A rental firm lends palletizing machines to drinks fillers for the bottling season. It wants a palletizing robot arm with a layer gripper. Film-wrapped bottle packs arrive as a formed layer at the end of a conveyor, and each whole layer must go on to a pallet on the floor. The packs have no tight, flat top, and their film tears if it is squeezed hard.

A unit moves to a new hall several times a season and is worked by crews who don't own it. After a move or a crash they must be able to reset every axis's zero without measuring gear. They must also be able to free a trapped person with the drives off. Halls are hosed down. The firm's own control cabinet stands alongside.

The maker is a machine builder with its own sand foundry. It has no budget for dies or permanent moulds, and pours iron only in sections up to about 110 mm.

| Target or limit | Value |
|---|---|
| Units a year | 400 |
| Cost to build, without cabinet | €50,000 |
| Load at tool face, with gripper | 250 kg |
| Reach from turning axis | 3.15 m |
| Tool face | ISO 9409-1, 160 mm circle, M12 |
| Layer | 800 × 1,200 mm, 200 to 320 mm high, up to 120 kg |
| Stack | from a 144 mm pallet up to 2.0 m, centred 2.5 m from the turning axis |
| Turn | ±180° |
| Pace | one layer in 15 s |
| Floor taken, feet included | 2.1 × 2.9 m |
| Mass | 3.5 t in all, 1.9 t in one lift |
| Supply | 400 V three-phase, air at 6 bar |
| Sealing | arm IP67; gripper may be open |

**Design reasoning**

**How high the shoulder must stand**

A gantry would lift a layer easily, but its columns must stand outside the pallets, far beyond 2.1 × 2.9 m. An arm on one foot fits. I take a lower arm of 1,280 mm and an upper arm of 1,350. With the elbow open to 160° they span 2,590. The shoulder stands 300 ahead of the turning axis and the tool axis 260 ahead of the wrist, which makes 3,150.

The gripper hangs 695 below the tool face, and the tool face 250 below the wrist. With 20 mm to spare, the wrist must work from 1.11 m above the floor (bottom layer) to 2.97 m (over a finished stack). The shoulder is 815 above the robot's underside. On the floor, the wrist could rise only to about 2.37 m at a radius of 2.5 m, so the robot needs a stand. At 1,200 the shoulder is at 2,015, close to the middle of that travel.

A concrete plinth of that size would weigh about 11 t. A welded platform of 152.4 mm box section keeps the whole near 3.1 t, but it must be anchored to the floor. Robot and platform part at eight M24 bolts, so the heaviest lift is the robot, about 1.65 t.

**Keeping weight off the elbow**

A motor at the elbow is the simple layout. Motor and reducer weigh 88 kg, which adds 88 × 9.81 × 1.28 = 1.1 kNm at the shoulder. I estimate that load, both arms, balancer, wrist and linkage already act there like 615 kg at the elbow: 615 × 9.81 × 1.28 = 7.7 kNm. A spring balancer takes part of it. With the arm lowest it pulls 15.6 kN on a lever of 244 mm, or 3.8 kNm. That leaves 3.9 kNm, and 4.0 a little higher up, for a motor of 24 Nm through 201:1, which gives 4.8 before friction. An elbow drive would use up more than the margin.

So both drives sit at the shoulder, face to face. The left one turns the lower arm. The right one turns a crank with a counterweight, and a parallel bar moves the upper arm's tail. Two more parallelograms, through a triangular link beside the elbow, keep the wrist level without a motor. Axis 3 then needs an estimated 1.8 kNm. A smaller reducer would do, but the same reducer on both axes and one motor type on three save cost and spares.

The upper arm is cast in A356-T6. In iron, an arm of about 100 kg would gain some 160 kg, or 2 kNm at the shoulder. The lower arm stands on the shoulder, so it can be ductile iron. The balancer's eye hangs on the steel elbow shaft: 15.6 kN × 206 mm bends its 80 mm seat to 64 MPa, and the aluminium fork is spared that moment. I choose springs over gas because a hired crew can't recharge a cylinder.

**A floor that runs out from under the packs**

Suction needs flat tops. A side clamp must hold 120 kg by friction; at a coefficient of 0.3 that takes 2 kN a side before any acceleration, on film that tears. So the layer lies on rollers. The floor parts in halves that run out 425 mm each. At 250 mm/s that takes 1.7 s, where a one-piece floor would take twice as long. Twenty tubes of 38.1 mm carry the layer and sag about 1.5 mm. Each half has one gear motor, a cross shaft and two chains to racks on both sides, which keep it square.

Three stops and a gate hold the layer. In a full-speed swing 135 kg pulls outward with 135 × 1.66² × 3.15 = 1.2 kN. Each stop has two 40 mm cylinders, 1.5 kN at 6 bar. They bottom at the layer's size, so they squeeze only an oversize layer. Whether the film bears that, and the push of a swing, must be tried on real packs.

**A waist that turns all the way and stays hollow**

Cables and air must rise through the middle, so axis 1 gets a hollow reducer, and its motor stands beside the axis with a pinion and an idler. The ratio is 37 × 100/20 = 185, and 24 Nm becomes 4.4 kNm. I allow a peak of 10.8 kNm. With an estimated 4,000 kg m² at full reach, a 100° swing takes about 1.7 s. The reducer's maker must confirm its bearings for the tilting load. Axis 4 turns at 4,100/101 = 41 rpm, or 240°/s.

A fixed stop would cost some degrees of turn. A rocking stop pin lets the frame's lug pass 180° from either side. In a crash the mild pin bends and is renewed. Seven polyurethane buffers back up both ends of axes 2 and 3 and of the elbow.

The harnesses have 0.36 m of free length, so half a turn twists them by 500° a metre. That calls for loose single cores and thin screened cables. They end in sockets in the lid of a sealed hood, and every axis harness plugs in there. A damaged one comes off without opening the base. The wrist's harness runs inside both arms. A swivel below the tool face passes air, 24 V and fieldbus.

**What 400 a year asks of the shapes**

With no dies, the large curved pieces are sand castings with draft, cored hollows and raised pads for machining. The counterweight is 118 mm thick at its pad, more than this foundry pours in iron, so it is cast steel. Pivots are turned and ground. Gripper sides, portals and stops are cut by laser and bent, so a bent one can be replaced cheaply. Reducers, servo motors, bearings, cylinders and sensors are bought.

**Order of assembly**

The platform is welded first. Frame, waist reducer and base are joined as a turret and bolted down. The connector panel is wired on the bench, and its harnesses are drawn up the tube as it slides in. Lower arm and crank go between the cheeks together, and the reducers are pushed in from outside. Then come bar, upper arm, wrist, harnesses, rods and the closed balancer. The gripper is built aside and located on two pins.

**Against the brief**

- 250 kg: missed by the upper arm, and not shown yet for the drive. Axis 2 needs 4.0 of 4.8 kNm, but friction in the reducer can take that margin, so its efficiency and the motor's effective torque over a cycle must be worked out before release. Structure: I estimate 109 MPa in the upper arm against a yield of 165. Every layer loads it anew. The gripper stays on, but counted from nothing, to be safe, that is ±55 MPa about a mean of 55, and sand-cast A356-T6 endures only about ±60 about zero. With a tensile strength of 228 that leaves 60 × (1 − 55/228) = ±46 at this mean: missed. So before release the arm needs thicker walls, until the sum holds, and then a fatigue test. Their weight adds to axis 2's load and must be counted there.
- Reach: met, 3.15 m.
- Tool face: met, eleven M12 on 160.
- Layer: met in size. The stops close to 1,200 × 800, and the screws under the raised gate clear the rollers by 356 mm. The gripper's 115 kg is an estimate, which leaves 135 for the layer. The 120 kg is therefore not shown until the gripper is weighed; above 130 kg it must be lightened.
- Stack: met. At 2.5 m the wrist works from 0.95 to 3.57 m.
- Turn: met, ±180°.
- Pace: to be tested. Two swings and the floor's opening take about 5 s of the 15.
- Floor taken: met, 1.85 × 2.55 m over the feet.
- Mass: 3.10 t and 1.65 t, both estimates, to be weighed.
- Supply: met. At 4.5 bar a stop gives only 1.1 kN, so the valve terminal has a pressure sensor, and below 5.5 bar, which still gives 1.4 kN, the controller starts no swing with a layer.
- IP67: to be tested on the arm; the gripper is open.
- Zero: met by gauge holes at each axis. The 8 mm pin that sets them must still be drawn and supplied with each unit.
- Rescue: missed. Guarded buttons release each axis's brake. If the cabinet supplies no 24 V, the crew pulls the bus plug and plugs in a fused 24 V battery instead. The battery's plug leaves the release pin empty, as 24 V there would open all four brakes at once. One brake and the board draw 1 A, so its 7 Ah last for hours. It comes with each unit, is kept outside the fence and is charged at every move. But a loaded arm then sinks and must be held. Before the design is released, motors 2 and 3 need a hand crank that can't run back, to hold and raise the arm. At motor 2 it must hold 4.0 kNm / 201 = 20 Nm, and the motors' closed caps leave it nothing to grip. A shaft end, its seal and the crank's catch have to be worked out, and the rescue then tested.
- Cost: not costed; castings, welding, machining and bought parts must be priced against the €50,000 before release. Shared motors and reducers, sand castings and sheet metal serve it.
- 400 a year: suits sand patterns and laser cutting.

Weak spots: every new hall needs sixteen floor anchors. A buffer that works alone takes 1.7 kJ of the 1.8 it is sold for. That is too little to spare: a larger one must be sized before release, with the arm's weight and the motor's push counted in, and the ledge laid out anew for it, as the crank's buffer there has only 2 mm to its neighbour. With its floor open the gripper is 2.03 m long, so neighbouring pallets need that room. Some short machined and sawn edges are broken by hand with a file, which takes time on every unit. The model still has the present buffers and ledge and the upper arm's present walls, and it has no hand crank, rescue battery or gauge pin yet.

design.py (build123d, millimetres) builds the pieces and their assembly, and ends with product, the parts list, where each made piece names the folder of its shop programs. Its other words: bodies: what moves as one, the first standing still; joins: how the copies of a body hold; joints: a tree, each at 0 in the pose drawn; flexible: thin and springy; stops: copies that meet at the end of a range; loops: pins that close a linkage; couples: gears, screws, belts and cables; followers: pushed along until they touch; springs: their two ends; order: each copy with the way it comes from, and how far; show: about six seconds of the product at work; stands: false if it is held, hung or bolted down; mounted: what a wall, door or bench holds; pushed: stays until it is moved on; yearly: how many are made in a year; spec: the ratings, loads, sizes and flows of such a product; drives: what moves each axis; tools: tool points with their payload; unit: two parts of one bought reducer or screw; harnesses: wires and cables with their ends, holds and runs, cut to length; tolerances: datums, sizes and fits that matter, by piece. Part 1 of 6:

FILE: design.py
"""Four-axis palletizing robot, 250 kg at 3.15 m, with a layer gripper, on a welded platform."""

import math
from bisect import bisect
from collections import namedtuple
from itertools import accumulate

from build123d import *


# Links lie in side view: x along the link, y up, z along the pivots toward the robot's right.
# Corners are (x, y, radius), anticlockwise, a hollow one with a negative radius. Profiles are (diameter, z).
# Rows are (x, y0, y1, z0, z1, fullness, narrowing toward y1).
Holes = namedtuple("Holes", "places d depth thread head reamed fine", defaults=(0, None, False, 0))
Seat = namedtuple("Seat", "place pad steps")  # a faced pad of that diameter, with bores (diameter, depth)
PITCH = {3: 0.5, 4: 0.7, 5: 0.8, 6: 1, 8: 1.25, 10: 1.5, 12: 1.75, 16: 2, 20: 2.5, 24: 3}
CLEAR = {3: 3.4, 4: 4.5, 5: 5.5, 6: 6.6, 8: 9, 10: 11, 12: 13.5, 16: 17.5, 20: 22, 24: 26}
WASHER = {8: (8.4, 16, 1.6), 12: (13, 24, 2.5), 24: (25, 44, 4)}  # ISO 7089, 300 HV: bore, outside, thickness
LEFT, RIGHT = SIDES = -1, 1
OVER, UPRIGHT = Rot(180, 0, 0), Rot(90, 0, 0)


def polar(r, angle):
    return r * math.cos(math.radians(angle)), r * math.sin(math.radians(angle))


def circle(count, d, start=0):
    return [polar(d / 2, start + 360 * k / count) for k in range(count)]


def four(x, y, *r):
    return [(x, y, *r), (-x, y, *r), (-x, -y, *r), (x, -y, *r)]


def on(face, spots):
    return [face * Pos(*spot) for spot in spots]


def flank(side, z, x=0, y=0):
    """A face that looks outward, z from a link's middle."""
    return Pos(x, y, side * z) * Rot(90 - 90 * side, 0, 0)


def facing(at, out, along):
    return Plane(at, x_dir=along, z_dir=out).location


def tapped(places, d, thread, through=False):
    return Holes(places, d, thread if through else thread + 3 * PITCH[d], thread)


def pitch_of(holes):
    return holes.fine or PITCH[holes.d]


def plug_holes(places, depth, thread=0, d=16):
    """For screw plugs with a pitch of 1.5: DIN 908 M16, or DIN 906 M12."""
    return Holes(places, d, depth, thread or depth, fine=1.5)


def gauge_holes(places, depth):
    """A ground pin through two of these sets an axis's zero."""
    return Holes(places, 8, depth, reamed=True)


def ramp(d, length):
    """Where a seal's lead-in starts: wider than a bore, or, with a negative length, narrower than a shaft."""
    return round(d + 2 * length * math.tan(math.radians(SEAL_RAMP)), 2)


def cross_holes(spots, d, hole=5):
    """Holes through a round of that diameter, as a rule for spring pins."""
    return [Holes([Pos(0, 0, z) * Rot(0, 90, 0) * Pos(0, 0, d / 2) for z in spots], hole, d)]


def passing(places, d, depth, head=None):
    return Holes(places, CLEAR[d], depth, head=head)


# ---- Axes, and the pose
WAIST_ANGLE, LOWER_LEAN, UPPER_DROOP = 15, 32, 41
WAIST_RANGE, LOWER_RANGE, UPPER_RANGE, TOOL_RANGE = (-180, 180), (-42, 85), (-20, 120), (-300, 300)
ELBOW_RANGE = 20, 160  # between the two arms
# The controller keeps all these ranges, and the gripper clear of frame and platform.
# Dampers back up both ends of axes 2 and 3 and of the elbow; each takes the 1.7 kJ of an overrun at full speed and load.
DAMPER_D, DAMPER_TIP, DAMPER_HEIGHT, DAMPER_STUD = 100, 80, 65, 16
# The gauge pin goes in at 0, 30, 0 and 0 degrees of axes 1 to 4
GAUGE_WAIST, GAUGE_ARM, GAUGE_LEAN, GAUGE_TOOL_Z = 325, 208, 30, 14
BASE_HEIGHT = 1200
SHOULDER_OUT, SHOULDER_UP = 300, 815
LOWER_LENGTH, UPPER_LENGTH, TAIL = 1280, 1350, 600
WRIST_OUT, WRIST_DOWN = 260, 250
FRONT_LEVER = 325, 280
REAR_LEVER = -300, 120
BALANCER_LEVER = 245
BALANCER_Z, UPPER_ROD_Z, LOWER_ROD_Z, LINK_Z = 330, 225, 395, 278
DRAFT, LEAD_IN, PRESS, HARD_PRESS, SLIP = 1.5, 0.6, 0.04, 0.08, 0.06
EDGE_BREAK = 0.3  # on the cut edges of plates that a hand meets
SEAL_RAMP, RING_LEAD, LIP_LEAD = 30, 3, 2  # the angle of the lead-ins, and their lengths for O-rings and for lip seals

# ---- Pivots: forks hold a hub on two 30208 bearings; eyes run on one sealed 22208
HUB_HALF, HUB_R, FORK_IN, FORK_OUT = 50, 60, 55, 105
PIVOT_BORE, PIVOT_OD, TAPER_WIDTH, CONE_BACK, JOURNAL_D = 40, 80, 19.75, 38, 50
EYE_R, EYE_HALF, EYE_STAND, EYE_BEARING, PIN_GRIP = 54, 22, 27, 28, 40
HUB_BORE, PIVOT_SEAT = 66, PIVOT_OD - PRESS
SHIM = 1  # DIN 988, picked on assembly to set the preload of each pair of taper roller bearings


def hub_seats(x=0):
    return [Seat(flank(s, HUB_HALF, x), 2 * HUB_R, [(PIVOT_SEAT, HUB_HALF - CONE_BACK + TAPER_WIDTH)]) for s in SIDES]


def fork_seats(x=0):
    return [Seat(flank(s, FORK_OUT, x), 84, [(JOURNAL_D, FORK_OUT - FORK_IN)]) for s in SIDES]


def pin_seat(place, depth):
    return Seat(place, 84, [(PIVOT_BORE, depth)])


# ---- Base
BASE_CORNERS, BASE_FLANGE, BASE_TOP = four(305, 305, 120), 46, 175
BASE_UNDER, BASE_DOME, BASE_PAD = 138, 165, 420
BOX_END, BOX_HALF, HATCH_Z = -590, 215, 178
BOX_FLOOR = 12
# The stop pin rocks in a slot, so that the frame's lug passes 180 degrees from either side and is stopped at 181.
# In a crash the mild pin bends over the slot's rim at 5 kNm, with a third of its pivot's shear load, and is then renewed
STOP_PIN_X, STOP_PIN_D, STOP_PIN_ENDS, STOP_TILT = 505, 44.45, (-22, 200), 18
STOP_PIVOT_Z, STOP_RIM_Z, STOP_SLOT_DEPTH, STOP_BLOCK = 60, 106, 74, (80, 124)
STOP_SLOT = 45.5, math.ceil(20 * ((STOP_RIM_Z - STOP_PIVOT_Z) * math.tan(math.radians(STOP_TILT)) + STOP_PIN_D / 2 / math.cos(math.radians(STOP_TILT)))) / 10
STOP_PIVOT = facing((STOP_PIN_X + STOP_BLOCK[0] / 2, 0, STOP_PIVOT_Z), (1, 0, 0), (0, 1, 0))
STOP_AXLE = [(0, -STOP_BLOCK[0]), (16 + PRESS, -STOP_BLOCK[0]), (16 + PRESS, 0), (0, 0)]
BASE_BOLTS = four(378, 278) + four(278, 378)
BASE_DOWELS = [(150, -404), (-150, 404)]
# The base slips over the first dowel with a hole, and over the second with a slot that points at the first
DOWEL_FIT, DOWEL_DEPTH, DOWEL_SLOT_LENGTH = 16.03, 24, 19
DOWEL_SLOT = facing((*BASE_DOWELS[1], 0), (0, 0, -1), Vector(BASE_DOWELS[0]) - Vector(BASE_DOWELS[1]))
BASE_RING, BASE_GROOVE = 810, (6.35, 3.2)  # an O-ring in the base plate shuts the base from below
# Axis 1 is filled at the gear cover until the idler is covered, and drained from its lowest point by a hose to the base's wall
DRAIN_LINE, DRAIN_WALL, FITTING_HEIGHT = Rot(0, 0, 67.5), 22, 22
DRAIN_IN, DRAIN_OUT = DRAIN_LINE * Pos(72, 0, BASE_UNDER) * OVER, DRAIN_LINE * facing((410, 0, 70), (1, 0, 0), (0, 1, 0))
DRAIN_FITTINGS = DRAIN_IN, DRAIN_OUT * OVER * Pos(0, 0, DRAIN_WALL)
PANEL = facing((BOX_END, 0, 88), (-1, 0, 0), (0, -1, 0))
PANEL_SIZE, PANEL_WINDOW = (400, 156), (352, 112)
PANEL_SCREW_X, PANEL_SCREW_Y = 188, 67
PANEL_SCREWS = [(k * PANEL_SCREW_X / 3, s * PANEL_SCREW_Y) for k in range(-3, 4) for s in (1, -1)] + [(s * PANEL_SCREW_X, 0) for s in SIDES]
HATCH = Pos(-498, 0, HATCH_Z)
# Hatch and panel bow less than 0.05 between their screws, so that their gaskets are pressed all round.
HATCH_SIZE, HATCH_WINDOW, HATCH_THICK, HATCH_SCREW_X, HATCH_SCREW_Y = (148, 330), (104, 286), 6.35, 62, 153
HATCH_SCREWS = [(s * HATCH_SCREW_X, k * HATCH_SCREW_Y / 2) for s in SIDES for k in range(-2, 3)] + [(0, s * HATCH_SCREW_Y) for s in SIDES]
TUBE_D, WAIST_PILOT, PILOT = 120, 200, 6
WAIST_FOOT_SCREWS = circle(12, 340, 15)
BASE_SEATS = [Seat(Pos(0, 0, BASE_TOP), BASE_PAD, [(WAIST_PILOT, PILOT + 1), (TUBE_D + 0.1, BASE_TOP - BASE_UNDER)]),
              Seat(Pos(0, 0, BASE_UNDER) * OVER, BASE_PAD, []),
              *[Seat(Pos(x, y, BASE_FLANGE), 0, [(52, 4), (CLEAR[24], BASE_FLANGE)]) for x, y in BASE_BOLTS]]
BASE_HOLES = [passing(on(Pos(0, 0, BASE_TOP), WAIST_FOOT_SCREWS), 16, BASE_TOP - BASE_UNDER), Holes([Pos(*BASE_DOWELS[0]) * OVER], DOWEL_FIT, DOWEL_DEPTH, reamed=True),
              tapped(on(PANEL, PANEL_SCREWS), 6, 13), tapped(on(HATCH, HATCH_SCREWS), 6, 13), Holes([STOP_PIVOT], 16, STOP_BLOCK[0], reamed=True),
              gauge_holes([Pos(0, GAUGE_WAIST, BASE_DOME)], 12)]
BASE_DRAINS = [plug_holes([DRAIN_IN], BASE_TOP - BASE_UNDER, 12, 12), plug_holes([DRAIN_OUT], DRAIN_WALL + 2, d=12)]
BASE_JIG_HOLES = [Holes(on(Pos(0, 0, BASE_FLANGE), four(350, 350)), 8.5, BASE_FLANGE)]  # hold it on the mill

# ---- Frame: x forward, y to the left, z up from the base's underside
SKIRT_Z, DECK_EDGE, DECK_UNDER, DECK_Z, DECK_PAD = 185, 345, 380, 398, 406
SKIRT_CORNERS, SKIRT_WALL = four(30, 10, 354), 12
DECK_CORNERS = [(320, 210, 160), (-280, 210, 160), (-280, -210, 160), (320, -210, 160)]
CHEEK_IN, CHEEK_WEB, CHEEK_OUT, CHEEK_FACE, CHEEK_RIM, CHEEK_R = 195, 269, 289, 295, 22, 250
CHEEK_FRONT = [(25, 300, 50), (385, 300, 50), (620, 500, -180), (SHOULDER_OUT, SHOULDER_UP, CHEEK_R)]
BALANCER_EAR = SHOULDER_OUT, SHOULDER_UP + BALANCER_LEVER
ROD_EAR = SHOULDER_OUT + REAR_LEVER[0], SHOULDER_UP + REAR_LEVER[1]
CHEEK_CORNERS = {LEFT: [*CHEEK_FRONT, (*BALANCER_EAR, 55), CHEEK_FRONT[-1]], RIGHT: [*CHEEK_FRONT, (*ROD_EAR, 55), (-220, 690, -250)]}
WAIST_SEAT_Z, WAIST_SPIGOT, WAIST_FLANGE = 285, 480, 560
WAIST_CASE_SCREWS = circle(16, 524, 11)
GEAR_MODULE, CENTRE_TEETH, IDLER_TEETH, PINION_TEETH, GEAR_BEARING = 3, 100, 62, 20, 138
IDLER_OUT = GEAR_MODULE * (CENTRE_TEETH + IDLER_TEETH) / 2
PINION_OUT = IDLER_OUT + GEAR_MODULE * (IDLER_TEETH + PINION_TEETH) / 2
GEAR_LINE = Rot(0, 0, GEAR_BEARING)
GEAR_ROOM = [(IDLER_OUT, 0, 104), (PINION_OUT, 0, 66)]
GEAR_COVER = [(IDLER_OUT, 0, 132), (PINION_OUT, 0, 118)]
GEAR_COVER_SCREWS = [(141, 60), (141, -60), (250, 118), (250, -118), (366, 104), (366, -104), (470, 0)]
GEAR_COVER_DOWELS = [(196, 108), (310, -108)]  # they hold the gears' centres
SHOULDER_FACE, SHOULDER_SPIGOT, SHOULDER_FLANGE, SHOULDER_PILOT = 185, 315, 370, 140
SHOULDER_CASE_SCREWS, SHOULDER_OUT_SCREWS = circle(16, 344, 11.25), circle(12, 200, 15)
FORK_PADS = [facing((-385, s * 376, DECK_EDGE), (0, s, 0), (1, 0, 0)) for s in SIDES]
LEDGE_X, LEDGE_Z, LEDGE_HALF = 535, 617, CHEEK_WEB - 10  # ledge and wall make one angle beam from cheek to cheek
LEDGE_DAMPERS = [Pos(LEDGE_X, y, LEDGE_Z) for y in (70, -52, -154)]  # two for the lower arm, one for the crank's horn
LEDGE = [(LEDGE_X + x, LEDGE_Z + z, 12) for x, z in ((42, -14), (-92, -14), (-92, -36), (42, -24))]
LEDGE_WALL = [(LEDGE_X + x, LEDGE_Z + z, 12) for x, z in ((-84, -8), (-96, -8), (-96, -92), (-88, -92))]
REAR_DAMPER = facing((LEDGE_X - 110, 144, LEDGE_Z - 50), (-1, 0, 0), (0, 1, 0))  # for the lower arm's horn
DECK_DAMPERS = [Pos(-291, y, 427) * Rot(0, -25, 0) for y in (12, -89)]  # for the crank
DAMPERS = [*LEDGE_DAMPERS, REAR_DAMPER, *DECK_DAMPERS]
HOOD_PAD, HOOD_SCREWS = 216, circle(4, 194, 45)
DECK_CLIPS, MAST = [Pos(-75, 292, 426), Pos(-110, -250, 426)], Pos(200, -12, DECK_PAD)
MAST_SCREWS = [(-20, 0), (20, 0)]
FRAME_PINS = [UPRIGHT * flank(LEFT, BALANCER_Z - EYE_STAND, *BALANCER_EAR), UPRIGHT * flank(RIGHT, LOWER_ROD_Z - EYE_STAND, *ROD_EAR)]
CHEEK_FACES = [UPRIGHT * flank(s, CHEEK_FACE, SHOULDER_OUT, SHOULDER_UP) for s in SIDES]
FRAME_SEATS = [Seat(Pos(0, 0, WAIST_SEAT_Z) * OVER, WAIST_FLANGE, [(WAIST_SPIGOT, 40)]), Seat(Pos(0, 0, DECK_PAD), HOOD_PAD, [(150, 12), (126, DECK_PAD - DECK_UNDER)]),
               *[Seat(face, SHOULDER_FLANGE + 10, [(SHOULDER_SPIGOT, CHEEK_FACE - CHEEK_WEB)]) for face in CHEEK_FACES],
               *[pin_seat(face, 52) for face in FRAME_PINS], *[Seat(face, 60, []) for face in FORK_PADS], *[Seat(face, 44, []) for face in DECK_CLIPS],
               Seat(MAST, 100, [])]
FRAME_MOUTHS = [(FRAME_SEATS[0].place, WAIST_SPIGOT)]
FRAME_HOLES = [tapped(on(Pos(0, 0, WAIST_SEAT_Z) * OVER, WAIST_CASE_SCREWS), 12, 28), tapped(on(GEAR_LINE * Pos(0, 0, DECK_PAD), GEAR_COVER_SCREWS), 10, 16),
               *[tapped(on(face, SHOULDER_CASE_SCREWS), 12, CHEEK_FACE - CHEEK_WEB, True) for face in CHEEK_FACES],
               tapped(FORK_PADS, 24, 30), tapped([*DECK_CLIPS, *on(MAST, MAST_SCREWS), *on(Pos(0, 0, DECK_PAD), HOOD_SCREWS)], 6, 14),
               gauge_holes([UPRIGHT * Pos(SHOULDER_OUT, SHOULDER_UP) * flank(s, CHEEK_OUT, *polar(GAUGE_ARM, angle)) for s, angle in ((LEFT, 90 - GAUGE_LEAN), (RIGHT, 180))], 22),
               Holes(on(GEAR_LINE * Pos(0, 0, DECK_PAD), GEAR_COVER_DOWELS), 8, 13, reamed=True)]
DECK_DRAINS = Holes(on(Pos(0, 0, DECK_Z), [(310, 110), (310, -110), (-350, -38), (-230, -230), (150, 305), (150, -305)]), 8.5, DECK_Z - DECK_UNDER)
FRAME_JIG_HOLES = [tapped(DAMPERS, 12, DAMPER_STUD + 3), gauge_holes([Pos(0, -GAUGE_WAIST, DECK_Z)], 20)]

# ---- Lower arm
ELBOW_HALF, ELBOW_GAP, ELBOW_FORK_IN, ELBOW_FORK_OUT = 140, 78, 146, 200
ELBOW_BORE, ELBOW_OD, ELBOW_WIDTH, ELBOW_BACK, ELBOW_JOURNAL = 80, 125, 29, 124, 90  # bearing 32016
INNER_SEAL, INNER_SEAL_Z, ELBOW_CORE = (110, 10), 83, 100  # each elbow bearing is greased for life between two lip seals
LOWER_ROWS = [(0, -152, 152, -176, 116, 5, 0), (150, -150, 132, -174, 117, 5, 0), (330, -146, 102, -150, 119, 4.5, 0), (560, -140, 90, -132, 120, 4.5, 0),
              (800, -128, 86, -128, 124, 4.5, 0), (1000, -108, 84, -130, 129, 4.5, 0), (1160, -90, 85, -133, 133, 5, 0), (LOWER_LENGTH, -88, 88, -134, 134, 5, 0)]
LOWER_ROOM = [(120, -112, 100, -112, 52, 4, 0), (200, -122, 102, -122, 64, 4, 0), (330, -132, 88, -134, 103, 4.5, 0), (560, -127, 77, -119, 107, 4.5, 0),
              (800, -115, 73, -115, 111, 4.5, 0), (1000, -95, 71, -116, 115, 4.5, 0), (1130, -72, 66, -82, 82, 4, 0), (1220, -60, 60, -68, 68, 4, 0)]
FOOT_GAP, FOOT_DEPTH, HEAD_DEPTH, FOOT_FACE = (-133, 70), 175, 110, 122
FOOT_HORN = [(-60, -60, 60), (-6, -280, 10), (48, -280, 10), (48, -100, 10)]  # as it lies at its damper
CRANK_BEARING, CRANK_FLOAT = (80, 140, 26), 2  # 6216; the crank's stub floats in it, as each reducer locates its own link
LOWER_CLIPS = [Pos(330, 0, -50), Pos(1000, 12, -30)]
ELBOW_DAMPER = facing((LOWER_LENGTH / 2, 91, 0), (0, 1, 0), (1, 0, 0))  # one hub of the parallel bar meets it at each limit of the elbow
LOWER_SEATS = [Seat(flank(LEFT, SHOULDER_FACE), 276, [(SHOULDER_PILOT, PILOT + 1)]), Seat(flank(RIGHT, FOOT_FACE), 184, [(CRANK_BEARING[1] - PRESS / 2, CRANK_BEARING[2] + CRANK_FLOAT)]),
               *[Seat(flank(s, ELBOW_HALF, LOWER_LENGTH), 160, [(ELBOW_OD - PRESS, ELBOW_HALF - ELBOW_BACK + ELBOW_WIDTH), (INNER_SEAL[0], ELBOW_HALF - INNER_SEAL_Z)]) for s in SIDES]]
LOWER_HOLES = [tapped(on(flank(LEFT, SHOULDER_FACE), SHOULDER_OUT_SCREWS), 16, 34), tapped(LOWER_CLIPS, 6, 14), gauge_holes([flank(LEFT, 172, GAUGE_ARM)], 20)]
LOWER_JIG_HOLES = [Holes([ELBOW_DAMPER], 12, 32, DAMPER_STUD + 3)]

# ---- Crank and counterweight
CRANK_IN, CRANK_OUT, CRANK_END = 130, 178, -1050
CRANK_STUB = CRANK_BEARING[0] - SLIP / 2, CRANK_BEARING[2] + CRANK_FLOAT
CRANK_HORN = [(20, -20, 110), (100, -121, 10), (266, -121, 10), (266, -80, 10)]  # as it lies at its damper
CRANK_BEAM = [(0, 0, 150), (-520, 580, -500), (CRANK_END + 20, 52, 30), (CRANK_END + 20, -98, 30), (-520, -592, -500)]
CRANK_BOX = [(-TAIL, 0, 66), (CRANK_END + 20, 44, 30), (CRANK_END + 20, -94, 30), (-620, -50, 38)]
CRANK_ROOM = [(-440, 200, 20), (CRANK_END + 56, 200, 20), (CRANK_END + 56, -82, 20), (-440, -44, 20)]
CRANK_POCKET = [(-215, -4, 62), (-475, -15, 50)]
WEIGHT_FACE = facing((CRANK_END, -30, 0), (-1, 0, 0), (0, 0, 1))
WEIGHT_SCREWS = four(45, 50)
CRANK_SEATS = [Seat(flank(RIGHT, SHOULDER_FACE), 276, [(SHOULDER_PILOT, PILOT + 1)]), *fork_seats(-TAIL)]
CRANK_HOLES = [tapped(on(flank(RIGHT, SHOULDER_FACE), SHOULDER_OUT_SCREWS), 16, 34), tapped(on(WEIGHT_FACE, WEIGHT_SCREWS), 20, 36, True),
               gauge_holes([flank(RIGHT, CRANK_IN + 18, -GAUGE_ARM)], 19)]
CRANK_JIG_HOLES = Holes([*on(Pos(0, 0, CRANK_IN + 18), [(-300, -8), (-460, -14)]), Pos(-30, 220, CRANK_OUT + 2)], 8.5, CRANK_OUT + 2 - CRANK_IN)  # hold it on the mill
WEIGHT_ROWS = [(-405, -268, -60, 16, 56, 4, 0), (-390, -280, -42, 10, 66, 5, 0), (-310, -268, 10, 7, 86, 6, 0), (-190, -220, 92, 5, 110, 6, 0), (0, -214, 104, 5, 122, 6, 0)]
WEIGHT_PARTING, WEIGHT_THICK, WEIGHT_GRIP, WEIGHT_PAD = 36, 118, 90, four(110, 60, 20)
WEIGHT_TOP = Pos(0, 0, WEIGHT_THICK)
WEIGHT_HOLES = passing(on(WEIGHT_TOP, WEIGHT_SCREWS), 20, WEIGHT_THICK)
WEIGHT_SEATS = [Seat(place, 0, [(36, WEIGHT_THICK - WEIGHT_GRIP)]) for place in WEIGHT_HOLES.places]
WEIGHT_JIG_HOLES = Holes(on(WEIGHT_TOP, [(s * 300, y) for s in SIDES for y in (-200, -60)]), 8.5, WEIGHT_THICK)  # hold it on the mill

# ---- Upper arm; its A356 is heat-treated to T6
UPPER_ROWS = [(-TAIL, -60, 60, -99, 99, 4.5, 0), (-480, -34, 104, -100, 100, 4.5, 0.05), (-330, -4, 196, -112, 112, 4, 0.15), (-190, 45, 296, -124, 124, 3.6, 0.2),
              (-80, 72, 328, -136, 136, 3.6, 0.2), (50, 82, 314, -136, 136, 3.6, 0.2), (220, 76, 278, -120, 120, 3.8, 0.15), (400, 60, 254, -100, 100, 4, 0.1), (600, 40, 228, -86, 86, 4, 0.08),
              (850, 8, 182, -73, 73, 4, 0.05), (1110, -30, 124, -58, 58, 4, 0), (1250, -54, 88, -48, 48, 4, 0), (UPPER_LENGTH, -66, 66, -44, 44, 4, 0)]
UPPER_ROOM = [(-470, 30, 90, -66, 66, 3.6, 0.1), (-410, 6, 130, -88, 88, 4, 0.1), (-330, 10, 180, -99, 99, 4, 0.15), (-190, 66, 282, -114, 114, 3.6, 0.25), (-80, 112, 316, -133, 133, 3.6, 0.34), (50, 118, 303, -133, 133, 3.6, 0.34),
              (220, 90, 266, -108, 108, 3.8, 0.17), (400, 72, 242, -88, 88, 4, 0.1), (600, 51, 217, -74, 74, 4, 0.08), (850, 19, 171, -62, 62, 4, 0.05), (1110, -8, 109, -42, 42, 4, 0),
              (1220, -26, 80, -33, 33, 4, 0), (1285, -30, 52, -27, 27, 3, 0)]  # the walls thicken toward the wrist, round the cable outlet
SADDLE_ROWS = [(0, -98, 98, -194, 194, 5, 0), (70, -140, 150, -192, 192, 4.5, 0), (125, -195, 215, -180, 180, 3.2, 0), (180, -190, 225, -152, 152, 2.6, 0), (240, -110, 170, -96, 96, 2.4, 0)]
ELBOW_SLOT = [(0, 0, 100), (-330, -60, 30), (-330, -200, 30), (330, -200, 30), (330, 0, 30)]
TAIL_SLOT = [(-TAIL + 50, 120, 25), (-TAIL - 120, 120, 25), (-TAIL - 120, -150, 25), (-TAIL + 260, -150, 25), (-TAIL + 260, -60, 25), (-TAIL + 100, 50, -25)]
UPPER_WINDOWS = [[(10, 212, 36), (185, 188, 30)], [(440, 166, 38), (610, 140, 34)]]
UPPER_CLIPS = [Pos(150, 212, 14), Pos(560, 166, 14)]
UPPER_OUTLET = facing((1190, -20, 0), (0, -1, 0), (1, 0, 0))
EQUIPMENT_PADS = [([(1040, 58), (1110, 47)], 67), ([(700, 88), (706, 138)], 86)]  # holes and height, on both sides, for the user's hoses
ELBOW_SCREWS = circle(6, 118, 30)
UPPER_SEATS = [*[Seat(flank(s, ELBOW_FORK_OUT), 150, [(ELBOW_JOURNAL, ELBOW_FORK_OUT - ELBOW_FORK_IN)]) for s in SIDES], *fork_seats(-TAIL), *hub_seats(UPPER_LENGTH)]
UPPER_HOLES = [*[tapped(on(flank(s, ELBOW_FORK_OUT), ELBOW_SCREWS), 10, 23) for s in SIDES], tapped([clip * OVER for clip in UPPER_CLIPS], 6, 14),
               tapped([flank(s, z, *at) for s in SIDES for pad, z in EQUIPMENT_PADS for at in pad], 6, 10)]

# ---- Parallel bar, triangular link and levelling rods
BAR_HALF, BAR_DEPTH, BAR_WEB = 34, 40, 8
BAR_SEATS = hub_seats() + hub_seats(LOWER_LENGTH)
LINK_HALF = 16
# The link's hub holds two 32012 bearings, and stands out toward the lower rod
LINK_BORE, LINK_OD, LINK_WIDTH, LINK_BACK, LINK_COLLAR, LINK_FILLET = 60, 95, 23, 58, 70, 1.5
LINK_HUB_Z, LINK_HUB_HALF, LINK_HUB_R, LINK_CORE = 300, 72, 68, 82
LINK_HUB = Pos(0, 0, LINK_HUB_Z - LINK_Z)
LINK_CORNERS = [(-80, -75, 72), (0, 0, 80), (*FRONT_LEVER, 54), (*REAR_LEVER, 54)]
LINK_WINDOW = [(20, 100, 18), (205, 212, 18), (-170, 104, 18), (-90, 70, 18)]
LINK_PINS = [flank(LEFT, LINK_Z - UPPER_ROD_Z - EYE_STAND, *FRONT_LEVER), flank(RIGHT, LOWER_ROD_Z - EYE_STAND - LINK_Z, *REAR_LEVER)]
LINK_SEATS = [*[Seat(LINK_HUB * flank(s, LINK_HUB_HALF), 2 * LINK_HUB_R, [(LINK_OD - PRESS, LINK_HUB_HALF - LINK_BACK + LINK_WIDTH)]) for s in SIDES],
              *[pin_seat(face, 52) for face in LINK_PINS]]
LINK_JIG_HOLES = Holes(on(Pos(0, 0, LINK_HALF), [(-205, 50), (-95, -95), (190, 110), (20, 215)]), 8.5, 2 * LINK_HALF)  # hold it on the mill
ROD_D, ROD_WALL, ROD_NECK, SPIGOT = 44.45, 3.2, 150, 14
EYE_SEATS = [Seat(flank(RIGHT, EYE_HALF), 2 * EYE_R, [(PIVOT_SEAT, EYE_HALF + EYE_BEARING / 2), (72, 2 * EYE_HALF)])]

# ---- Wrist
TOOL_AXIS = Pos(WRIST_OUT, 0, 0) * Rot(-90, 0, 0)  # z up, from the height of the wrist pivot
POT_D, POT_BOTTOM, POT_TOP, POT_BORE, WRIST_SPIGOT = 232, -180, -120, 110, 160
WRIST_CHEEK, WRIST_CHEEK_Z = [(0, 0, 66), (200, -146, 26), (290, -140, 26), (175, -25, 30)], (75, 99)
HORN_CORNERS = [(*FRONT_LEVER, 54), (150, -10, 40), (215, -146, 26), (305, -146, 26)]
HORN_PLANE, HORN_HALF = Pos(0, 0, 120) * Rot(10, 0, 0), 17
HORN_PIN = flank(RIGHT, UPPER_ROD_Z - EYE_STAND, *FRONT_LEVER)
WRIST_CASE_SCREWS, WRIST_MOTOR_SCREWS = circle(12, 178, 15), circle(4, 145, 45)
WRIST_FRONT = facing((WRIST_OUT + 124, -152, 0), (1, 0, 0), (0, 0, -1))
WRIST_CLIP = flank(LEFT, 112, 150, -100)
WRIST_FILLER = flank(LEFT, 120, WRIST_OUT, -150)  # the oil stands up to it
BRACKET_SCREWS, MOTOR_PAD = [(-18, 0), (18, 0)], four(51, 51, 12)
WRIST_SEATS = [*fork_seats(), pin_seat(HORN_PIN, 52), Seat(TOOL_AXIS * Pos(0, 0, POT_BOTTOM) * OVER, POT_D, [(WRIST_SPIGOT, 34), (POT_BORE, POT_TOP - POT_BOTTOM)]),
               Seat(WRIST_FILLER, 30, [])]
WRIST_MOUTHS = [(TOOL_AXIS * Pos(0, 0, POT_BOTTOM) * OVER, WRIST_SPIGOT), (TOOL_AXIS * Pos(0, 0, POT_TOP), POT_BORE)]
WRIST_HOLES = [tapped(on(TOOL_AXIS * Pos(0, 0, POT_BOTTOM) * OVER, WRIST_CASE_SCREWS), 8, 18), tapped(on(TOOL_AXIS * Pos(0, 0, POT_TOP), WRIST_MOTOR_SCREWS), 8, 16),
               tapped([*on(WRIST_FRONT, BRACKET_SCREWS), WRIST_CLIP], 6, 14), plug_holes([WRIST_FILLER], 68, 14)]

ROD_EYE, BALANCER_EYE = (ROD_NECK, ROD_D, 37.6), (66, 52, 44)

# ---- Platform
PLATFORM_X, PLATFORM_SIZE, PLATE_THICK, DECK_THICK, FOOT_THICK = 160, (1700, 2400), 50, 12.7, 15.88
LEG, BEAM_WIDTH, BOX_WALL, BOX_R = 152.4, 101.6, 6.35, 12
DECK_TOP = BASE_HEIGHT - PLATE_THICK
BEAM_TOP = DECK_TOP - DECK_THICK
LEG_X, LEG_Y = ((size - LEG) / 2 for size in PLATFORM_SIZE)
LEG_LENGTH, END_LENGTH, SIDE_LENGTH, BEARER_LENGTH = BEAM_TOP - FOOT_THICK, 2 * LEG_X - LEG, 2 * LEG_Y - LEG, 2 * LEG_X - BEAM_WIDTH
SIDE_RAIL_Z, END_RAIL_Z = 690, 840
SIGN_SIZE, SIGN_AT = (890, 700), (-185, 735)
SIGN_SCREWS = [(s * 400, BEAM_TOP - LEG / 2 - SIGN_AT[1]) for s in SIDES]
SIGN_THREADS = tapped([facing((-BEAM_WIDTH / 2, 0, SIGN_AT[0] + x), (-1, 0, 0), (0, 1, 0)) for x, _ in SIGN_SCREWS], 8, BOX_WALL, True)
PLATE_SIZE, PLATE_R = (950, 930), 90
BEARER_Y = 300
PLATE_SCREWS, PLATE_GRIP = four(345, 390) + four(400, 210), 29
LEG_VENTS = Holes(on(Pos(0, 0, DECK_THICK), [(s * LEG_X, LEG_Y) for s in SIDES]), 8.5, DECK_THICK)
PLATE_HOLES = [tapped(on(Pos(0, 0, PLATE_THICK), BASE_BOLTS), 24, PLATE_THICK, True), Holes(on(Pos(0, 0, PLATE_THICK), BASE_DOWELS), 16, 22, reamed=True),
               passing(on(Pos(0, 0, PLATE_THICK), PLATE_SCREWS), 20, PLATE_THICK)]
PLATE_SEATS = [Seat(place, 0, [(34, PLATE_THICK - PLATE_GRIP)]) for place in PLATE_HOLES[2].places]
SHEET, THICK_SHEET, GASKET = 3.04, 4.76, 2
BEND_R, THICK_BEND_R = 4, 6

# ---- Connector panel and its tray
PANEL_IN = PANEL * Pos(0, 0, GASKET)
PANEL_OUT = PANEL_IN * Pos(0, 0, THICK_SHEET)
POWER_SOCKET, SOCKET_SCREWS = (0, 0), four(65, 16)  # the plugs stand low, under the counterweight's sweep
SOCKET_FLANGE, SOCKET_WINDOW = (140, 43), (112.6, 35)
ROUND_SOCKETS, AIR_INLET, EARTH_STUD, EARTH_LUG = [(125, -34), (98, 2)], (152, 4), (-92, 30), 7.5
WELD_STUDS = {"Socket stud": (4, 16), "Earth stud": (6, 20)}  # ISO 13918 PT: no screw pierces the panel inside its gasket
BUTTONS = [(-155, 24), (-122, 24), (-155, -14), (-122, -14)]
# The buttons free the brakes with the drives off, for rescue and service; they lie 11 deep behind a guard, where only a fingertip reaches them.
GUARD_SCREWS, GUARD_END, GUARD_STAND, FINGER_HOLE = PANEL_SCREWS[:2], -114, 15, 18
TRAY_SIZE, TRAY_LIP = (310, 210), 26
TRAY = Pos(BOX_END - GASKET, 0, 36)
BOARD_SIZE, BOARD_X, BOARD_SCREWS, STANDOFF, BOARD_THICK = (100, 170), 80, four(45, 80), 8, 1.6
BOARD_PEGS = [(45, 62), (45, 24), (45, -16), (45, -58), (5, -80), (5, 80)]  # of plugs J1 to J6
PEG_SPAN = {8: 4.7, 12: 10.7}  # Micro-Fit headers, by their pins
CELL_AT, CELL_RIVETS = (-20, 56), 16.95  # holder for a CR123A
TRAY_CLIPS = {"power": Pos(292, 42, SHEET), "signal": Pos(292, -42, SHEET) * Rot(0, 0, 180)}
TRAY_HOLES = [passing(list(TRAY_CLIPS.values()), 6, SHEET), tapped(on(Pos(BOARD_X, 0, SHEET), BOARD_SCREWS), 3, SHEET, True)]
MOTOR_BUNDLE, ARM_BUNDLE, WAIST_BUNDLE, CLIP_BAND, CLIP_TAB = 17, 19, 20, 2, 9
MAST_SIZE, MAST_FOOT, MAST_CLIP = (270, 90), 40, Pos(246, 10, THICK_SHEET) * Rot(0, 0, 35)
MAST_HOLES = [passing([MAST_CLIP], 6, THICK_SHEET)]

# ---- Cable hood: it shuts the cable tube, and in its lid the waist harnesses end in sockets
HOOD_D, HOOD_WALL, HOOD_HEIGHT, HOOD_SIZE, HOOD_R = 152.4, 3.2, 120, (176, 176), 42
HOOD_BORE = HOOD_D - 2 * HOOD_WALL
HOOD_FOOT = Pos(0, 0, DECK_PAD + GASKET + THICK_SHEET)
HOOD_TOP = HOOD_FOOT * Pos(0, 0, HOOD_HEIGHT) * Rot(0, 0, 45)
HOOD_LID = HOOD_TOP * Pos(0, 0, THICK_SHEET + GASKET)
HOOD_SOCKETS = dict(zip(("signal 4", "tool", "power 4", "signal 2", "power 2", "power 1", "signal 1", "signal 3", "power 3", "air"), [(0, 0), *circle(9, 112, -65)]))
TIE_BAR_SIZE, BAR_TIES = (143.6, 16), {"power": -23, "signal": 23}
TIE_SLOTS = [(x + s * 7, 0) for x in BAR_TIES.values() for s in SIDES]
TIE_BAR = Rot(0, 0, 90) * Pos(0, -WAIST_BUNDLE / 2, 40) * UPRIGHT

# ---- Drives
Motor = namedtuple("Motor", "side length flange spigot pcd screw shaft shoulder reach key end socket")
MAIN_MOTOR = Motor(180, 320, 18, 114.3, 200, 12, 32, 21, 79, (10, 8, 45), 12, facing((-20, -106, 278), (1, 0, 0), (0, 0, 1)))
WRIST_MOTOR = Motor(130, 222, 12, POT_BORE, 145, 8, 22, 10, 42, (6, 6, 22), 6, facing((0, -82, 180), (0, 0, -1), (1, 0, 0)))
MOTOR_SOCKETS = {"power": 15, "signal": -19}  # an M23 and an M12, side by side
MOTOR_FLUTES, MOTOR_FLUTE = 4, (6, 2)  # between the ribs on each side of a housing: width and depth
WAIST_RATIO, SHOULDER_RATIO, WRIST_RATIO = 37, 201, 101
BACKLASH, MOTOR_PILOT, MOTOR_RING_Z, SHOULDER_INPUT, WRIST_INPUT = 0.15, 10, -6, (56, 40, 125), (38, 24, 70)
WAIST_FLANGE_Z, GEAR_Z, IDLER_BEARING, GEAR_COVER_THICK = 240, 340, 30.2, 25.4
GEAR_COVER_TOP = DECK_PAD + GEAR_COVER_THICK
GEAR_COVER_CLIP, GEAR_COVER_PLUG = (222, -84), (200, 62)
GEAR_COVER_SEATS = [Seat(Pos(x, 0, GEAR_COVER_THICK), 0, [(d, GEAR_COVER_THICK)]) for x, d in ((IDLER_OUT, PIVOT_BORE), (PINION_OUT, MAIN_MOTOR.spigot))]
GEAR_COVER_MOUTHS = [(GEAR_COVER_SEATS[1].place, MAIN_MOTOR.spigot)]
MOTOR_SCREWS = circle(4, MAIN_MOTOR.pcd, 45)
GEAR_COVER_FACE = Pos(0, 0, GEAR_COVER_THICK)
GEAR_COVER_FIT, GEAR_COVER_SLOT_LENGTH = 8.02, 10  # a hole for the first dowel, and a slot that points at it for the second
GEAR_COVER_SLOT = facing((*GEAR_COVER_DOWELS[1], GEAR_COVER_THICK), (0, 0, 1), Vector(GEAR_COVER_DOWELS[0]) - Vector(GEAR_COVER_DOWELS[1]))
GEAR_COVER_HOLES = [tapped(on(GEAR_COVER_FACE * Pos(PINION_OUT, 0), MOTOR_SCREWS), 12, 15), tapped(on(GEAR_COVER_FACE, [GEAR_COVER_CLIP]), 6, 14),
                    plug_holes(on(GEAR_COVER_FACE, [GEAR_COVER_PLUG]), GEAR_COVER_THICK), passing(on(GEAR_COVER_FACE, GEAR_COVER_SCREWS), 10, GEAR_COVER_THICK),
                    Holes(on(GEAR_COVER_FACE, GEAR_COVER_DOWELS[:1]), GEAR_COVER_FIT, GEAR_COVER_THICK + 1, reamed=True)]
COVER_IN, COVER_RIM, COVER_OUT, OIL_PLUGS = 325, 350, 370, [(0, 122), (0, -122)]
GEARBOX_COVER = [(MAIN_MOTOR.spigot, 340), (SHOULDER_SPIGOT, 340), (SHOULDER_SPIGOT, COVER_IN + RING_LEAD), (ramp(SHOULDER_SPIGOT, RING_LEAD), COVER_IN), (SHOULDER_FLANGE, COVER_IN),
                 (SHOULDER_FLANGE, COVER_RIM), (318, COVER_RIM), (300, COVER_OUT), (ramp(MAIN_MOTOR.spigot, RING_LEAD), COVER_OUT), (MAIN_MOTOR.spigot, COVER_OUT - RING_LEAD)]
GEARBOX_COVER_HOLES = [passing(on(Pos(0, 0, COVER_RIM), SHOULDER_CASE_SCREWS), 12, COVER_RIM - COVER_IN),
                       tapped(on(Pos(0, 0, COVER_OUT), MOTOR_SCREWS), 12, 20), plug_holes(on(Pos(0, 0, COVER_OUT), OIL_PLUGS), COVER_OUT - GEARBOX_COVER[0][1])]
CARRIER_SEAT = 315
CABLE_TUBE = [(108, BASE_UNDER - 4), (125, BASE_UNDER - 4), (125, BASE_UNDER), (TUBE_D, BASE_UNDER), (TUBE_D, 416), (108, 416)]  # bonded oil-tight in the base
IDLER_AXLE = [(0, -5), (50, -5), (50, 0), (PIVOT_BORE, 0), (PIVOT_BORE, 87), (37.6, 87), (37.6, 91), (PIVOT_BORE, 91), (PIVOT_BORE, 103), (0, 103)]
IDLER_SPACER = [(40.2, IDLER_BEARING), (50, IDLER_BEARING), (50, DECK_PAD - GEAR_Z), (40.2, DECK_PAD - GEAR_Z)]
IDLER_BLANK = [(PIVOT_SEAT, 0), (GEAR_MODULE * (IDLER_TEETH + 2), 0), (GEAR_MODULE * (IDLER_TEETH + 2), 34), (72, 34), (72, IDLER_BEARING), (PIVOT_SEAT, IDLER_BEARING)]
PINION_LENGTH, KEYWAY, RETAINER_THICK = 60, 19.3, 8
RETAINER = [(14, 0), (44, 0), (44, RETAINER_THICK), (14, RETAINER_THICK)]
PINION_BLANK = [(MAIN_MOTOR.shaft, 0), (GEAR_MODULE * (PINION_TEETH + 2), 0), (GEAR_MODULE * (PINION_TEETH + 2), PINION_LENGTH), (MAIN_MOTOR.shaft, PINION_LENGTH)]

# ---- Journals and pins; their ends take a KMK 8 lock nut, M40 x 1.5
NUT_THREAD, NUT_PITCH, NUT_HEIGHT, TIE_SEAT, JOURNAL_TOP = 12, 1.5, 11, 89, 217
LINK_THREAD, LINK_PITCH, LINK_NUT_HEIGHT = 15, 2, 14  # the link's journal takes a KMK 12, M60 x 2
TIGHT_SEAT, LOOSE_SEAT = 0.01, -0.02  # on a bearing's bore


def relief(d, pitch):
    return d - 1.6 * pitch


def threaded_end(shoulder, nut, collar=JOURNAL_D, d=PIVOT_BORE, pitch=NUT_PITCH, length=NUT_THREAD):
    return [(collar, shoulder), (d + TIGHT_SEAT, shoulder), (d + TIGHT_SEAT, nut - 4), (relief(d, pitch), nut - 4), (relief(d, pitch), nut), (d, nut),
            (d, nut + length), (0, nut + length)]


def through_shaft(bore, back, width, pilot, tip, sealed=False):
    """From the pilot's tip, through a loose and a tight cone."""
    loose, start = bore + LOOSE_SEAT, SHIM - back
    nose = [(ramp(loose, -LIP_LEAD), start), (loose, start + LIP_LEAD)] if sealed else [(loose, start)]
    return [(0, -tip), (pilot - SLIP / 2, -tip), (pilot - SLIP / 2, start), *nose, (loose, back - width), (bore + TIGHT_SEAT, back - width), (bore + TIGHT_SEAT, back)]


# A shaft goes through both cones of a hub, and its pilot into the journal in the other cheek.
# A tie screw clamps journal, shim and shaft solid, so that the rollers feel only the preload that the shim leaves.
FORK_PILOT, FORK_TIP, ELBOW_PILOT, ELBOW_TIP = 28, 60, 70, 180
FORK_SHAFT = [*through_shaft(PIVOT_BORE, CONE_BACK, TAPER_WIDTH, FORK_PILOT, FORK_TIP), (JOURNAL_D + PRESS, CONE_BACK), (JOURNAL_D + PRESS, FORK_OUT), (76, FORK_OUT), (76, 113), (0, 113)]
FORK_THREAD = tapped([flank(LEFT, FORK_TIP)], 16, 40)
FORK_JOURNAL = [(FORK_PILOT, CONE_BACK), (JOURNAL_D - SLIP / 2, CONE_BACK), (JOURNAL_D - SLIP / 2, FORK_OUT + 1), (76, FORK_OUT + 1), (76, 113), (38, 113), (38, TIE_SEAT), (17, TIE_SEAT),
                (17, FORK_TIP + 2), (FORK_PILOT, FORK_TIP + 2)]
EYE_PIN = [(0, -PIN_GRIP), (PIVOT_BORE + HARD_PRESS, -PIN_GRIP), (PIVOT_BORE + HARD_PRESS, 0), (JOURNAL_D, 0), *threaded_end(EYE_STAND - EYE_BEARING / 2, EYE_STAND + EYE_BEARING / 2)]
# At the elbow only the shaft's flange meets the upper arm. Once the tie screw is tight, the gap under the journal's flange is measured, and a shim is picked
# to fill it. The tie screw's 120 kN keep the stack shut against flange screws and the growth of the warm fork.
ELBOW_FLANGE, FLANGE_SHIM, ELBOW_TIE, ELBOW_TIE_SEAT, ELBOW_TIE_HEAD = 144, 0.91, 20, 345, 33
ELBOW_THREAD = tapped([flank(LEFT, ELBOW_TIP)], ELBOW_TIE, 40)


def elbow_end(face):
    d = ELBOW_JOURNAL - SLIP / 2
    return [(ramp(d, -LIP_LEAD), ELBOW_BACK), (d, ELBOW_BACK + LIP_LEAD), (d, face), (ELBOW_FLANGE, face), (ELBOW_FLANGE, JOURNAL_TOP)]


def bearing_cap(od):
    spigot, inside = od - PRESS + 0.07, od - 7
    return [(inside, -7.5), (spigot, -7.5), (spigot, 0), (od + 14, 0), (od + 14, 4), (od + 4, 8), (0, 8), (0, 5), (inside, 5)]


# The elbow shaft bears the balancer's 3.2 kNm at 64 MPa, and hands the upper arm's cheeks little but shear.
ELBOW_SHAFT = [*through_shaft(ELBOW_BORE, ELBOW_BACK, ELBOW_WIDTH, ELBOW_PILOT, ELBOW_TIP, True), *elbow_end(ELBOW_FORK_OUT), (92, JOURNAL_TOP), (JOURNAL_D, 304),
               *threaded_end(BALANCER_Z - EYE_BEARING / 2, BALANCER_Z + EYE_BEARING / 2)]
# At full reach and load the lower rod's +11.4 to -4.5 kN bend the link's stub to +83 and -33 MPa: an amplitude of 135 in its fillet, where the steel endures 330.
LINK_SHOULDER, LINK_NUT_Z = LINK_HUB_Z - LINK_BACK, LINK_HUB_Z + LINK_BACK
LINK_JOURNAL = [(CLEAR[ELBOW_TIE], ELBOW_TIP + 3), (ELBOW_PILOT, ELBOW_TIP + 3), (ELBOW_PILOT, ELBOW_BACK), *elbow_end(ELBOW_FORK_OUT + FLANGE_SHIM), (84, JOURNAL_TOP), (LINK_COLLAR, 227),
                (LINK_COLLAR, LINK_SHOULDER - LIP_LEAD), *threaded_end(LINK_SHOULDER, LINK_NUT_Z, ramp(LINK_COLLAR, -LIP_LEAD), LINK_BORE, LINK_PITCH, LINK_THREAD)[:-1],
                (ELBOW_TIE_HEAD, LINK_NUT_Z + LINK_THREAD), (ELBOW_TIE_HEAD, ELBOW_TIE_SEAT), (CLEAR[ELBOW_TIE], ELBOW_TIE_SEAT)]
JOURNAL_HOLES = [passing(on(Pos(0, 0, JOURNAL_TOP), ELBOW_SCREWS), 10, JOURNAL_TOP - ELBOW_FORK_OUT, head=(18, 11))]
BEARING_CAP, LINK_CAP = bearing_cap(PIVOT_OD), bearing_cap(LINK_OD)

# ---- Balancer, measured from the elbow
BALANCER_SPAN = Vector(0, BALANCER_LEVER) - Vector(polar(LOWER_LENGTH, 90 - LOWER_LEAN))
CAN_D, CAN_WALL, CAN_FROM, CAN_TO, CAN_SPIGOT = 215.9, 3.2, 84, 905, 209.2
PULL_ROD_D, PULL_ROD_BORE, PULL_ROD_LENGTH, GUIDE_FLANGE = 59.96, 44.45, 868, 14  # ground to 60 f7
# The bush is drawn as sold. Pressing it in closes its bore by the interference, and leaves the rod 0.06 of play.
BUSH_SEAT, BUSH_LENGTH, END_THICK = 65, 25, 14
ROD_BUSH = PULL_ROD_D + SLIP + HARD_PRESS, BUSH_SEAT + HARD_PRESS
PULL_ROD_AT = BALANCER_SPAN.length - BALANCER_EYE[0] - PULL_ROD_LENGTH
BALANCER_LID = [(0, 81), (44.5, 81), (44.5, BALANCER_EYE[0]), (190, BALANCER_EYE[0]), (207, 70), (CAN_D, 78), (CAN_D, CAN_FROM), (CAN_SPIGOT, CAN_FROM), (CAN_SPIGOT, 88), (0, 88)]
# Two long screws in place of the lid's plugs hold the piston while the balancer is fitted or taken off; it is greased there too.
JACK_HOLES = plug_holes(on(Pos(0, 0, BALANCER_EYE[0]) * OVER, [(0, 78), (0, -78)]), BALANCER_LID[-1][1] - BALANCER_EYE[0])
SPRINGS = {"outer": (196, 20, 7.5), "inner": (146, 16, 10.5)}  # outside diameter, wire, active coils; about 620 MPa in both at full stroke
SPRING_STEP, SPRING_TO, PISTON_TOP = 5, CAN_TO - 5, 14
SPRING_SPIGOTS = [outside - 2 * wire - 2 for outside, wire, _ in SPRINGS.values()]
SPRING_INSET = {"outer": 0, "inner": SPRING_STEP}

def spring_seat(z, way, bore):
    """Two steps, each of which centres a spring."""
    outer, inner = SPRING_SPIGOTS
    return [(d, z + way * k * SPRING_STEP) for d, k in ((outer, 0), (outer, 1), (inner, 1), (inner, 2), (bore, 2))]


BALANCER_END = [*spring_seat(SPRING_TO, -1, BUSH_SEAT)[::-1], (CAN_SPIGOT, SPRING_TO), (CAN_SPIGOT, CAN_TO), (CAN_D, CAN_TO), (CAN_D, CAN_TO + 6), (205, CAN_TO + END_THICK),
                (BUSH_SEAT, CAN_TO + END_THICK)]
BAND_BORE, PISTON_BORE = 205, 60.1
PISTON = [(PISTON_BORE, -4), (207, -4), (207, 0), (BAND_BORE, 0), (BAND_BORE, 10), (206.6, 10), (206.6, PISTON_TOP), *spring_seat(PISTON_TOP, 1, PISTON_BORE)]
GUIDE_BORE, GUIDE_HALF = 60.05, 36
GUIDE_SEATS = [Seat(Pos(0, 0, GUIDE_HALF), 80, [(GUIDE_BORE, 2 * GUIDE_HALF)])]
SPRING_FREE = {"outer": 495, "inner": 480}
SPRING_FROM = PULL_ROD_AT + PISTON_TOP
SPRING_LENGTH = (SPRING_TO - SPRING_FROM - GUIDE_FLANGE) / 2
SPRING_STARTS = SPRING_FROM, SPRING_TO - SPRING_LENGTH

# ---- Tool flange, ISO 9409-1-160-11-M12, and swivel, which takes every second thread
FLANGE_THICK, FLANGE_SCREWS, TOOL_THREADS, TOOL_DOWEL, FLANGE_SEAT = 28, circle(8, 76), circle(12, 160)[1:], (80, 0), 19
TOOL_SCREWS = TOOL_THREADS[::2]
TOOL_FLANGE = [(0, 8), (100, 8), (100, 0), (200, 0), (200, FLANGE_THICK), (44, FLANGE_THICK), (44, 22), (0, 22)]
FLANGE_HOLES = [passing(on(Pos(0, 0, 8) * OVER, FLANGE_SCREWS), 10, 20, head=(18, FLANGE_SEAT - 8)), tapped(on(OVER, TOOL_THREADS), 12, FLANGE_THICK, True),
                Holes(on(OVER, [TOOL_DOWEL]), 12, 14, reamed=True)]
FLANGE_GAUGE = gauge_holes([facing((-100, 0, GAUGE_TOOL_Z), (-1, 0, 0), (0, 1, 0))], 10)
SWIVEL_HEIGHT, WRIST_CASE_Z = 70, 45
# The swivel is centred by its spigot above and by a round dowel below. On each face a diamond pin clocks it, and leaves the distance between the fits free.
TOP_DOWELS = [(s * TOOL_DOWEL[0], 0) for s in SIDES]
TOOL_PIN_GRIP, DIAMOND = 13, (0.4, 0.7)  # the rhombus of a head leaves two lands of a quarter of the diameter
SHANK_OVER, HEAD_UNDER = 0.02, 0.01  # ISO 286: p6 and g6
BRACKET_THICK = 7.94
BRACKET_GAUGE = gauge_holes([Pos(0, GAUGE_TOOL_Z - WRIST_DOWN - WRIST_FRONT.position.Y, BRACKET_THICK)], BRACKET_THICK + 1)
JUNCTION_SIZE, JUNCTION_AT, JUNCTION_SCREWS = (84, 175, 66), 212, [(0, 152), (0, 272)]

# ---- Gripper: origin at the tool flange, square to the platform
# With the gate up, the forming station rolls a layer of 800 x 1200, 180 to 350 high, in at the left end. The gate drops, and three stops square the
# layer and shut it in: their cylinders bottom at its size, and each pair holds 1.5 kN against the 1.2 kN of a swing at full speed and reach. Over the stack
# the floor's halves run out from under it. The gripper weighs 115 kg, which leaves 135 kg for the layer.
SIDE_HALF, SIDE_TOP, SIDE_BOTTOM, SIDE_R = 600, 20, -695, 20
SIDE_THICK, RAIL_THICK, SIDE_IN, SIDE_LIP, SIDE_BEND_R = 7.94, 6.35, 738, 50, 12  # the lip keeps the track straight
MIDDLE_WINDOW = [(268, -145, 24), (-268, -145, 24), (-268, -292, 24), (-190, -406, 24), (190, -406, 24), (268, -292, 24)]
END_WINDOW = [(515, -125, 20), (428, -125, 20), (356, -310, 20), (420, -455, 20), (515, -455, 20)]
SLOT_COUNT, SLOT_PITCH, SLOT_SIZE, SLOT_Z = 6, 174, (138, 30), -611
UPRIGHT_SLOTS, STOP_Z = (425, 475, 520, 565), -540
BEAM, BEAM_WALL, BEAM_CAP, CAP_SCREWS = 63.5, 2.4, 9.53, four(21.5, 18)
TOP_BEAM_X, STOP_BEAM_X, TOP_THICK, TOP_SCREW_Y = 348, UPRIGHT_SLOTS[-1], 15.88, (-175, -60, 60, 175)
TOP_SCREWS = [(s * TOP_BEAM_X, y) for s in SIDES for y in TOP_SCREW_Y]
END_X, END_FLANGE, END_BAND, END_LEG, END_FOOT, END_OPEN, END_SCREW_Z = 595, 45, -170, -450, -504, 630, range(-30, -440, -100)
HANDLE_Y, HANDLE_Z, HANDLE_SPAN, HANDLE_STAND = 680, -428, 120, 30
TAB_SCREW, TAB_PITCH = 28, 17
Pusher = namedtuple("Pusher", "name bore stroke length size rods rod_d screws")  # a guided air cylinder; its length is that without the stroke
STOP_CYLINDER = Pusher("Cylinder", 40, 30, 73, (120, 54), 35, 20, tuple(four(52, 18)))
GATE_CYLINDER = Pusher("Gate cylinder", 20, 300, 54, (92, 42), 34, 10, ((-18, 0), (18, 0)))
# Each stop stands on two cylinders. A row that meets the end stop 400 off centre bends their guide rods to 190 MPa and the stop to 115 at most
END_PAIR, SIDE_PAIR = [(-300, 0), (300, 0)], [(-165, 0), (165, 0)]
END_STOP_SCREWS, SIDE_STOP_SCREWS = ([(x + u, v) for x, _ in pair for u, v in STOP_CYLINDER.screws] for pair in (END_PAIR, SIDE_PAIR))
END_STOP_LENGTH, SIDE_STOP_LENGTH, STOP_HEIGHT, STOP_FLANGE = 1120, 680, 100, 42
# A low beam behind each side plate takes the side stop's thrust to both end frames: at full thrust a track gives 2.5, of the 13 that a roller is plugged in
SIDE_BEAM, SIDE_BEAM_WALL, SIDE_BEAM_Z, SIDE_BEAM_HALF = 44.45, 3.18, -480, END_X - SHEET - BEAM_CAP
SIDE_BEAM_SCREWS = [(x, 0) for x in (TAB_SCREW - END_X, *range(-330, 331, 110), END_X - TAB_SCREW)]
SIDE_CAP_SCREWS = [(0, -11), (0, 11)]
GATE_LENGTH, GATE_FACE, GATE_FLANGES, GATE_TONGUE = 2 * SIDE_IN - 100, 405, (82, 35), 28
GATE_OUT, GATE_MOUNT, GATE_POST = 60, 190, (31.75, 74, 12)  # the cylinder's axis behind the face, its screws under its top
GATE_TOP = STOP_Z - STOP_HEIGHT / 2 + SHEET + GATE_CYLINDER.length + 2 * GATE_CYLINDER.stroke
GATE_BRACKET_SCREWS = [(-335, y) for y, _ in GATE_CYLINDER.screws]
ROLLER_D, ROLLER_WALL, ROLLER_PITCH, ROLLER_COUNT, ROLLER_Z, FLOOR_STROKE = 38.1, 1.2, 42, 10, -668, 425
RACK_LENGTH, RACK_HEIGHT, RACK_WIDTH, RACK_BACK = 590, 44.45, 25.4, 15
TRACK_LENGTH, TRACK_HEIGHT, TRACK_DEPTH, TRACK_PLAY = 1190, 20, 25, 0.3
SLEEVE_LENGTH = 16  # the track's screws clamp on steel sleeves
GROOVE_DEPTH = TRACK_DEPTH - RACK_BACK + TRACK_PLAY
RIB_HEIGHT, RIB_THICK = 5, 5.4  # a lip of each carrier hooks behind this rib under its track
TRACK_SECTION = [(TRACK_HEIGHT / 2, 0), (TRACK_HEIGHT / 2, TRACK_DEPTH), (-TRACK_HEIGHT / 2 - RIB_HEIGHT, TRACK_DEPTH), (-TRACK_HEIGHT / 2 - RIB_HEIGHT, TRACK_DEPTH - RIB_THICK),
                 (-TRACK_HEIGHT / 2, TRACK_DEPTH - RIB_THICK), (-TRACK_HEIGHT / 2, 0)]
UNDERCUT = TRACK_HEIGHT / 2 + RIB_HEIGHT + TRACK_PLAY, RIB_THICK + 2 * TRACK_PLAY
TRACK_SCREWS = [(x, 0) for x in (-560, -440, -270, -90, 90, 270, 440, 560)]
TRACK_HOLES = [Holes(on(Pos(0, 0, TRACK_DEPTH), TRACK_SCREWS), 8.1, TRACK_DEPTH, head=(11, TRACK_DEPTH - SLEEVE_LENGTH + 0.2))]
# A dowel on each carrier runs between posts on the side plate, which end the floor's travel
FLOOR_POST, FLOOR_POST_Z, DOG_X = (15.875, 40, 8), -637, 12.5
FLOOR_POSTS = [(k * (FLOOR_STROKE + 2 * DOG_X), FLOOR_POST_Z) for k in (-1, 0, 1)]
ROLLER_X = [ROLLER_PITCH * (k + 0.5) for k in range(ROLLER_COUNT)]
ROLLER_HALF = SIDE_IN - RACK_BACK - RACK_WIDTH - 6.8
ROLLER_PLUG = ROLLER_D - 2 * ROLLER_WALL + HARD_PRESS
ROLLER_END = [(0, -16), (ROLLER_PLUG, -16), (ROLLER_PLUG, -10), (33.6, -10), (33.6, -5), (ROLLER_PLUG, -5), (ROLLER_PLUG, 0), (37, 0), (37, 6), (11.8, 6), (11.8, 20), (0, 20)]
FLOOR_MODULE, FLOOR_TEETH, FLOOR_FACE, PINION_X = 2, 30, 20, 546
RACK_LINE, RACK_GAPS = RACK_HEIGHT / 2 - FLOOR_MODULE, (-71, 6)
PINION_Z = ROLLER_Z + RACK_LINE + FLOOR_MODULE * FLOOR_TEETH / 2
